**Background**

Molecular biology labs keep enzymes and samples cold on the bench in loose crushed ice. Tubes tip over, get wet and lose their order. We want a cooling block that holds 24 microcentrifuge tubes. It is chilled in a refrigerator or freezer, or stood on ice, and works without power.

**Goals**

- Hold 24 tubes upright, 1.5 mL or 2 mL in any position, each position identifiable.
- Starting at 4 °C, bring 24 tubes holding 1.5 mL of water each from 22 °C to below 10 °C.
- Then keep them below 15 °C for 15 minutes on a bench at 22 °C.
- Keep meltwater away from the tubes.
- Leave at least 12 mm of every tube exposed for gloved fingers.

**Constraints**

- Tubes: body 10.8 mm across, free fit in a hole of 11.0 to 11.6 mm; rim 13 mm; 39 to 40.6 mm from rim to tip; about 1 g empty, polypropylene. The 1.5 mL tube tapers over its last 18 mm to a rounded tip about 4 mm across. The 2 mL tube has a round bottom.
- Closed caps need 17 mm between tube centres along the hinge and 13.5 mm across it. Users point the hinges all lengthwise or all crosswise.
- Closing a stiff cap pushes a tube down with up to 70 N.
- Footprint at most 130 x 85 mm, for the shelf and for one hand across the short side.
- Mass at most 700 g empty.
- Storage down to -80 °C; autoclaving empty at 121 °C. Washing with neutral detergent and 70 % ethanol.
- A lasting colour, so that each group can pick out its own.
- 3,000 a year, at a factory cost below 20 US dollars.

**Design reasoning**

### How much cold has to be stored

Twenty-four samples of 1.5 g at 4.18 J/g K hold 150 J/K. Twenty-four 1 g tubes at 1.9 J/g K add 46 J/K, so the load is 196 J/K. Cooling it from 22 to 10 °C while the store rises from 4 to 10 °C needs 196 x 12 / 6 = 392 J/K.

The 700 g limit makes heat capacity per gram the first question.

| Store | Mass for 392 J/K | Verdict |
|---|---|---|
| Aluminium, 0.9 J/g K | 436 g | Room left under 700 g |
| Stainless steel, 0.5 J/g K | 784 g | Too heavy, and a poor conductor |
| Copper, 0.385 J/g K | 1,018 g | Too heavy |
| Plastic shell filled with gel | Light | Needs a shell, a filling and a seal that survives -80 and 121 °C; its walls slow the heat |

I choose solid aluminium. It has no seal to leak, and one piece of metal evens out the temperature between wells. The gel rack would also need mould tools and a sealing step, which the cost aim has to carry over only 3,000 pieces a year.

### Twenty-four caps in 130 x 85 mm

Hinges may point lengthwise or crosswise, so the pitch is 17 mm in both directions. A pitch of 13.5 mm one way would shorten the block, but would allow only one of the two.

| Layout | Result |
|---|---|
| 3 x 8 | 7 x 17 + 11 = 130 mm over the bores alone: no end walls left |
| 4 x 6, filling 130 x 85 x 30 mm | About 760 g: too heavy |
| 4 x 6, 118 x 77 x 30 mm | 600 g |

The third layout wins. The wells leave 222 cm³ of metal, and 222 x 2.70 = 600 g. Walls are 6 mm between bores, 7.5 mm at the long sides and 11 mm at the ends. The 77 mm width also comes out of 80 mm flat bar, with 1.5 mm to clean up on each side.

### One well for a pointed tube and a round one

A tapered well shaped to the 1.5 mL tube would touch more of it, but would not accept a 2 mL tube. Two kinds of well would break the rule that either tube goes anywhere. The well is therefore a straight bore with a seat that serves both.

**Bore.** It is 11 mm across, at the tight end of the allowed range. A centred tube then has 0.1 mm of air around its cylindrical part; an 11.6 mm hole would leave 0.4 mm, four times the thickness for heat to cross.

**Depth.** The well is 24 mm deep to its point. The 1.5 mL tube only becomes cylindrical 18 mm above its tip, so an 18 mm well would leave it free to lean. At 24 mm, about 5 mm of its cylinder is guided. The shortest tube still stands 39 - 24 = 15 mm proud.

**Seat for the 2 mL tube.** The straight wall ends at 20.5 mm, and a 118° cone follows. A round bottom of 5.4 mm radius touches that cone on a ring 2 x 5.4 x cos 59° = 5.6 mm across. The tube stops 22.9 mm deep, with about 17 mm of bore around it.

**Dimple for the 1.5 mL tube.** A 5 mm dimple in the middle takes the 4 mm tip. The cone alone would centre the tip under its weight, but a sideways push could slide it up the slope. The dimple's 0.8 mm wall stops that. At 5 mm across it stays just inside the 5.6 mm ring, so the round tube keeps its seat.

### A closed floor under each tube

Holes right through would be easy to drain, but would let meltwater in. The wells are blind, with 6 mm of metal under the point.

Strength needs far less. A rounded 4 mm tip touches the 140° drill point on a ring 4 x cos 70° = 1.4 mm across. Even if the ice gives no support under a well, 70 N there shears 70 / (π x 1.4 x 6) = 2.7 MPa, against a shear yield of about 160 MPa. The floor is there as heat store: each millimetre adds about 24 g and 22 J/K.

### Cutting it with stock tools

| Piece | Count | Material | Process |
|---|---|---|---|
| Block | 1 | Aluminium 6061-T6 | Sawn from flat bar, milled and drilled in two set-ups, bead blasted, anodised blue |

About two thirds of the sawn bar remains (222 of 339 cm³), an acceptable loss at 3,000 a year. A die casting would need a tool, tends to be porous in sections this thick, and takes a dyed oxide poorly.

The cost aim settles the shape of the well: every face in it is left by a stock tool.

- **Bore and seat:** one plunge of an 11.1 mm drill with a 118° point. The depth is about two diameters. The extra 0.1 mm keeps the bore above 11.0 mm once the oxide has grown. It isn't in the model yet, which draws 11.0 mm, and it widens the air gap to about 0.15 mm. A loose hole for a moulded tube needs no reaming.
- **Dimple:** one plunge of a 5 mm drill with a 140° point. A step drill could join the two plunges.
- **Mouths and top edge:** one chamfer mill, 0.5 mm throughout. It removes the drill burr that would scrape the tubes.
- **Outline:** upright walls with 5 mm corner radii, all outside corners, so the end mill's diameter is free.
- **Underside:** one flat face with a 0.3 mm edge break, to lie flat on shelf, bench or ice.

The wrought alloy takes an even dyed oxide, which gives the lasting colour. Blasting first makes it matte. Well numbers are laser marked into the dye afterwards; the 5 mm lands between mouths leave room for them.

### From bar to packed block

Nothing is bought in and nothing is joined.

1. Saw 121 mm from 80 x 35 mm bar.
2. Grip the lowest strip, mill the outline and top, drill the wells and chamfer.
3. Turn the block over into soft jaws, face the underside to 30 mm and break its edge.
4. Wash, blast, rinse the wells, anodise, dye and seal.
5. Laser mark the positions.
6. Gauge the wells, try both kinds of tube, and pack.

### Check against the brief

| Target | Verdict |
|---|---|
| 24 tubes, either kind anywhere | Met with the 11.1 mm drill: 24 equal wells, inside the 11.0 to 11.6 mm fit |
| Positions identifiable | Met by the laser-marked well numbers, which the model leaves off |
| Below 10 °C after loading | To be tested: the heat balance gives (540 x 4 + 196 x 22) / 736 = 8.8 °C, but only 1.2 x 736 = 880 J is left for heat from the room while the tubes cool. That heat must be worked out first; if it is more, the block needs more metal, within the 100 g left |
| Below 15 °C for 15 minutes | To be tested; the result depends on the bench. From 10 °C the store can take 736 x 5 = 3,680 J, or 4.1 W; if a stone top and the air give more, an insulating mat or feet must be added |
| Meltwater kept out | Met from below by closed floors; open from above, as the block must not sink to its top in slush and nothing yet stops it. It needs a support or a drained ice pan |
| 12 mm of tube exposed | Met: 15 mm at the shortest tube |
| Cap spacing 17 and 13.5 mm | Met on the pitch, 17 mm both ways with all hinges turned alike; nothing is to spare, so caps may brush where tubes lean within their play, and neighbours with hinges facing each other would need more. Closing all 24 must be tried, and the pitch widened if caps bind |
| 70 N on a tube | Met: 2.7 MPa of shear in the floor |
| 130 x 85 mm | Met: 118 x 77 mm |
| 700 g | Met: 600 g |
| -80 to 121 °C, washing | To be tested: the alloy suits the range, but the dyed oxide may fade or craze in the autoclave |
| Lasting colour | To be tested, for the same reason |
| Below 20 dollars | Not costed; served by standard bar, stock drills, no reaming and two set-ups. Machining, anodising and marking must be quoted before release |

Weak spots, of which the first three stay open with the two cooling targets:

- A 1.5 mL tube tapers away from the straight bore, which leaves up to about 3 mm of air near its tip and slows cooling there.
- A full 1.5 mL tube has some of its liquid above the block's top. That part cools more slowly than the heat balance suggests.
- The flat underside that draws cold from ice also draws heat from a bench. A stone top will warm the block faster than a wooden one. For long work it belongs on ice.
- Closed wells hold wash water and condensate. They must be drained upside down and dried before freezing, or ice locks the tubes in.
- Bleach and strong alkali attack the oxide.
- Only weight holds the tubes, so they can turn, and they fall out if the block is inverted.

design.py (build123d, millimetres) builds the pieces and their assembly, and ends with product, the parts list, where each made piece names the folder of its shop programs. Its other words: bodies: what moves as one, the first standing still; order: each copy with the way it comes from, and how far; yearly: how many are made in a year; spec: the ratings, loads, sizes and flows of such a product.

FILE: design.py
"""Aluminium cooling block with 24 wells for 1.5 and 2 mL microcentrifuge tubes."""
from math import radians, tan

from build123d import *


LENGTH, WIDTH, HEIGHT = 118, 77, 30
CORNER_R = 5
TOP_CHAMFER = 0.5
FOOT_CHAMFER = 0.3  # edge break round the plain, flat underside

COLUMNS, ROWS = 6, 4
PITCH = 17  # clears the cap hinges both ways
WELL_D = 11  # tube 1.5 hole and tube 2 hole, for a body of 10.8
WELL_DEPTH = 24  # to the point of the floor
BORE_DEPTH = 20.5  # length of the straight wall
LEAD_IN = 0.5
SEAT_ANGLE = 118  # the well drill's own cone carries a round 2 mL tube
FLOOR_D = 5  # dimple that centres the tip of a 1.5 mL tube
FLOOR_ANGLE = 140  # drill point

GRAMS = 600
WEIGHT = round(GRAMS * 9.81 / 1000, 1)  # N
TUBE_LENGTH = 40  # rim to tip
TUBE_WEIGHT = 0.02  # N, with its sample
CAP_PUSH = 70  # N, a thumb closing a stiff snap cap
CARRY = 100  # lift clear of a shelf or an ice pan


def cone_height(diameter, angle):
    """Height of a cone from its base diameter and included angle."""
    return diameter / 2 / tan(radians(angle / 2))


SEAT_DEPTH = BORE_DEPTH + cone_height(WELL_D - FLOOR_D, SEAT_ANGLE)
FLOOR_DEPTH = WELL_DEPTH - cone_height(FLOOR_D, FLOOR_ANGLE)  # foot of the dimple's short wall
WELLS = GridLocations(PITCH, PITCH, COLUMNS, ROWS).locations
WELL_X, WELL_Y, _ = WELLS[0].position
FLOOR = [WELL_X, WELL_Y, HEIGHT - WELL_DEPTH]
TUBE_RIM = [WELL_X, WELL_Y, HEIGHT - WELL_DEPTH + TUBE_LENGTH]
SIDE_GRIP = [0, -WIDTH / 2, HEIGHT / 2]


def make_well():
    """The room of one well, with its mouth at z = 0."""
    with BuildPart() as well:
        with BuildSketch(Plane.XZ):
            Polygon(
                (0, 0),
                (0, -WELL_DEPTH),
                (FLOOR_D / 2, -FLOOR_DEPTH),
                (FLOOR_D / 2, -SEAT_DEPTH),
                (WELL_D / 2, -BORE_DEPTH),
                (WELL_D / 2, -LEAD_IN),
                (WELL_D / 2 + LEAD_IN, 0),
                align=None,
            )
        revolve(axis=Axis.Z)
    return well.part


def make_block():
    """Solid heat store; the origin is the middle of its underside."""
    well = make_well()
    with BuildPart() as block:
        with BuildSketch():
            RectangleRounded(LENGTH, WIDTH, CORNER_R)
        extrude(amount=HEIGHT)
        chamfer(block.edges().group_by(Axis.Z)[-1], TOP_CHAMFER)
        chamfer(block.edges().group_by(Axis.Z)[0], FOOT_CHAMFER)
        with Locations((0, 0, HEIGHT)), Locations(WELLS):
            add(well, mode=Mode.SUBTRACT)
    return block.part


if __name__ == "__main__":
    block = make_block()
    assembly = Compound(children=[
        Location((0, 0, 0)) * block,  # Block-1
    ])

product = {
    "name": "Aluminium cooling block, 24 wells for 1.5 and 2 mL tubes",
    "yearly": 3000,
    "pieces": {
        # The well numbers and size legend, laser marked after anodising, are left off
        "Block": {"folder": "block", "material": "aluminium 6061-T6", "finish": "#2487e0 matte anodised aluminium"},
    },
    "bodies": {"block": ["Block-1"]},
    "order": [{"put": ["Block-1"]}],
    "spec": {
        "size": [LENGTH, WIDTH, HEIGHT],
        "grams": GRAMS,
        "mates": [["Block-1", "tube 1.5 hole"], ["Block-1", "tube 2 hole"]],
        "wetted": ["Block-1"],  # by condensate and washing; the sample stays in its tube
        "meets": ["water", "ethanol", "autoclave"],
        "range_c": [-80, 121],  # freezer to autoclave, which it enters without tubes
        "loads": [{"on": "Block-1", "newtons": CAP_PUSH, "way": [0, 0, -1], "at": FLOOR}],
        "acts": [
            {"act": "lift", "mate": "bench", "from": 0, "to": CARRY, "grip": "Block-1", "at": SIDE_GRIP,
             "by": ["weight"], "curve": [[0, 0], [0.5, WEIGHT], [CARRY, WEIGHT]], "source": "worked"},
            {"act": "set down", "mate": "bench", "from": CARRY, "to": 0, "grip": "Block-1", "at": SIDE_GRIP,
             "by": ["weight"], "curve": [[CARRY, -WEIGHT], [0.5, -WEIGHT], [0, 0]], "source": "worked"},
            # Either tube slides in by its own weight until the bottom of the well carries it.
            {"act": "tube into hole", "mate": "tube 1.5", "from": WELL_DEPTH, "to": 0, "hold": "Block-1", "at": TUBE_RIM,
             "by": ["weight"], "curve": [[WELL_DEPTH, -TUBE_WEIGHT], [0.1, -TUBE_WEIGHT], [0, 0]], "source": "worked"},
            {"act": "tube from hole", "mate": "tube 1.5", "from": 0, "to": WELL_DEPTH, "hold": "Block-1", "at": TUBE_RIM,
             "by": ["weight"], "curve": [[0, 0], [0.1, TUBE_WEIGHT], [WELL_DEPTH, TUBE_WEIGHT]], "source": "worked"},
        ],
    },
}
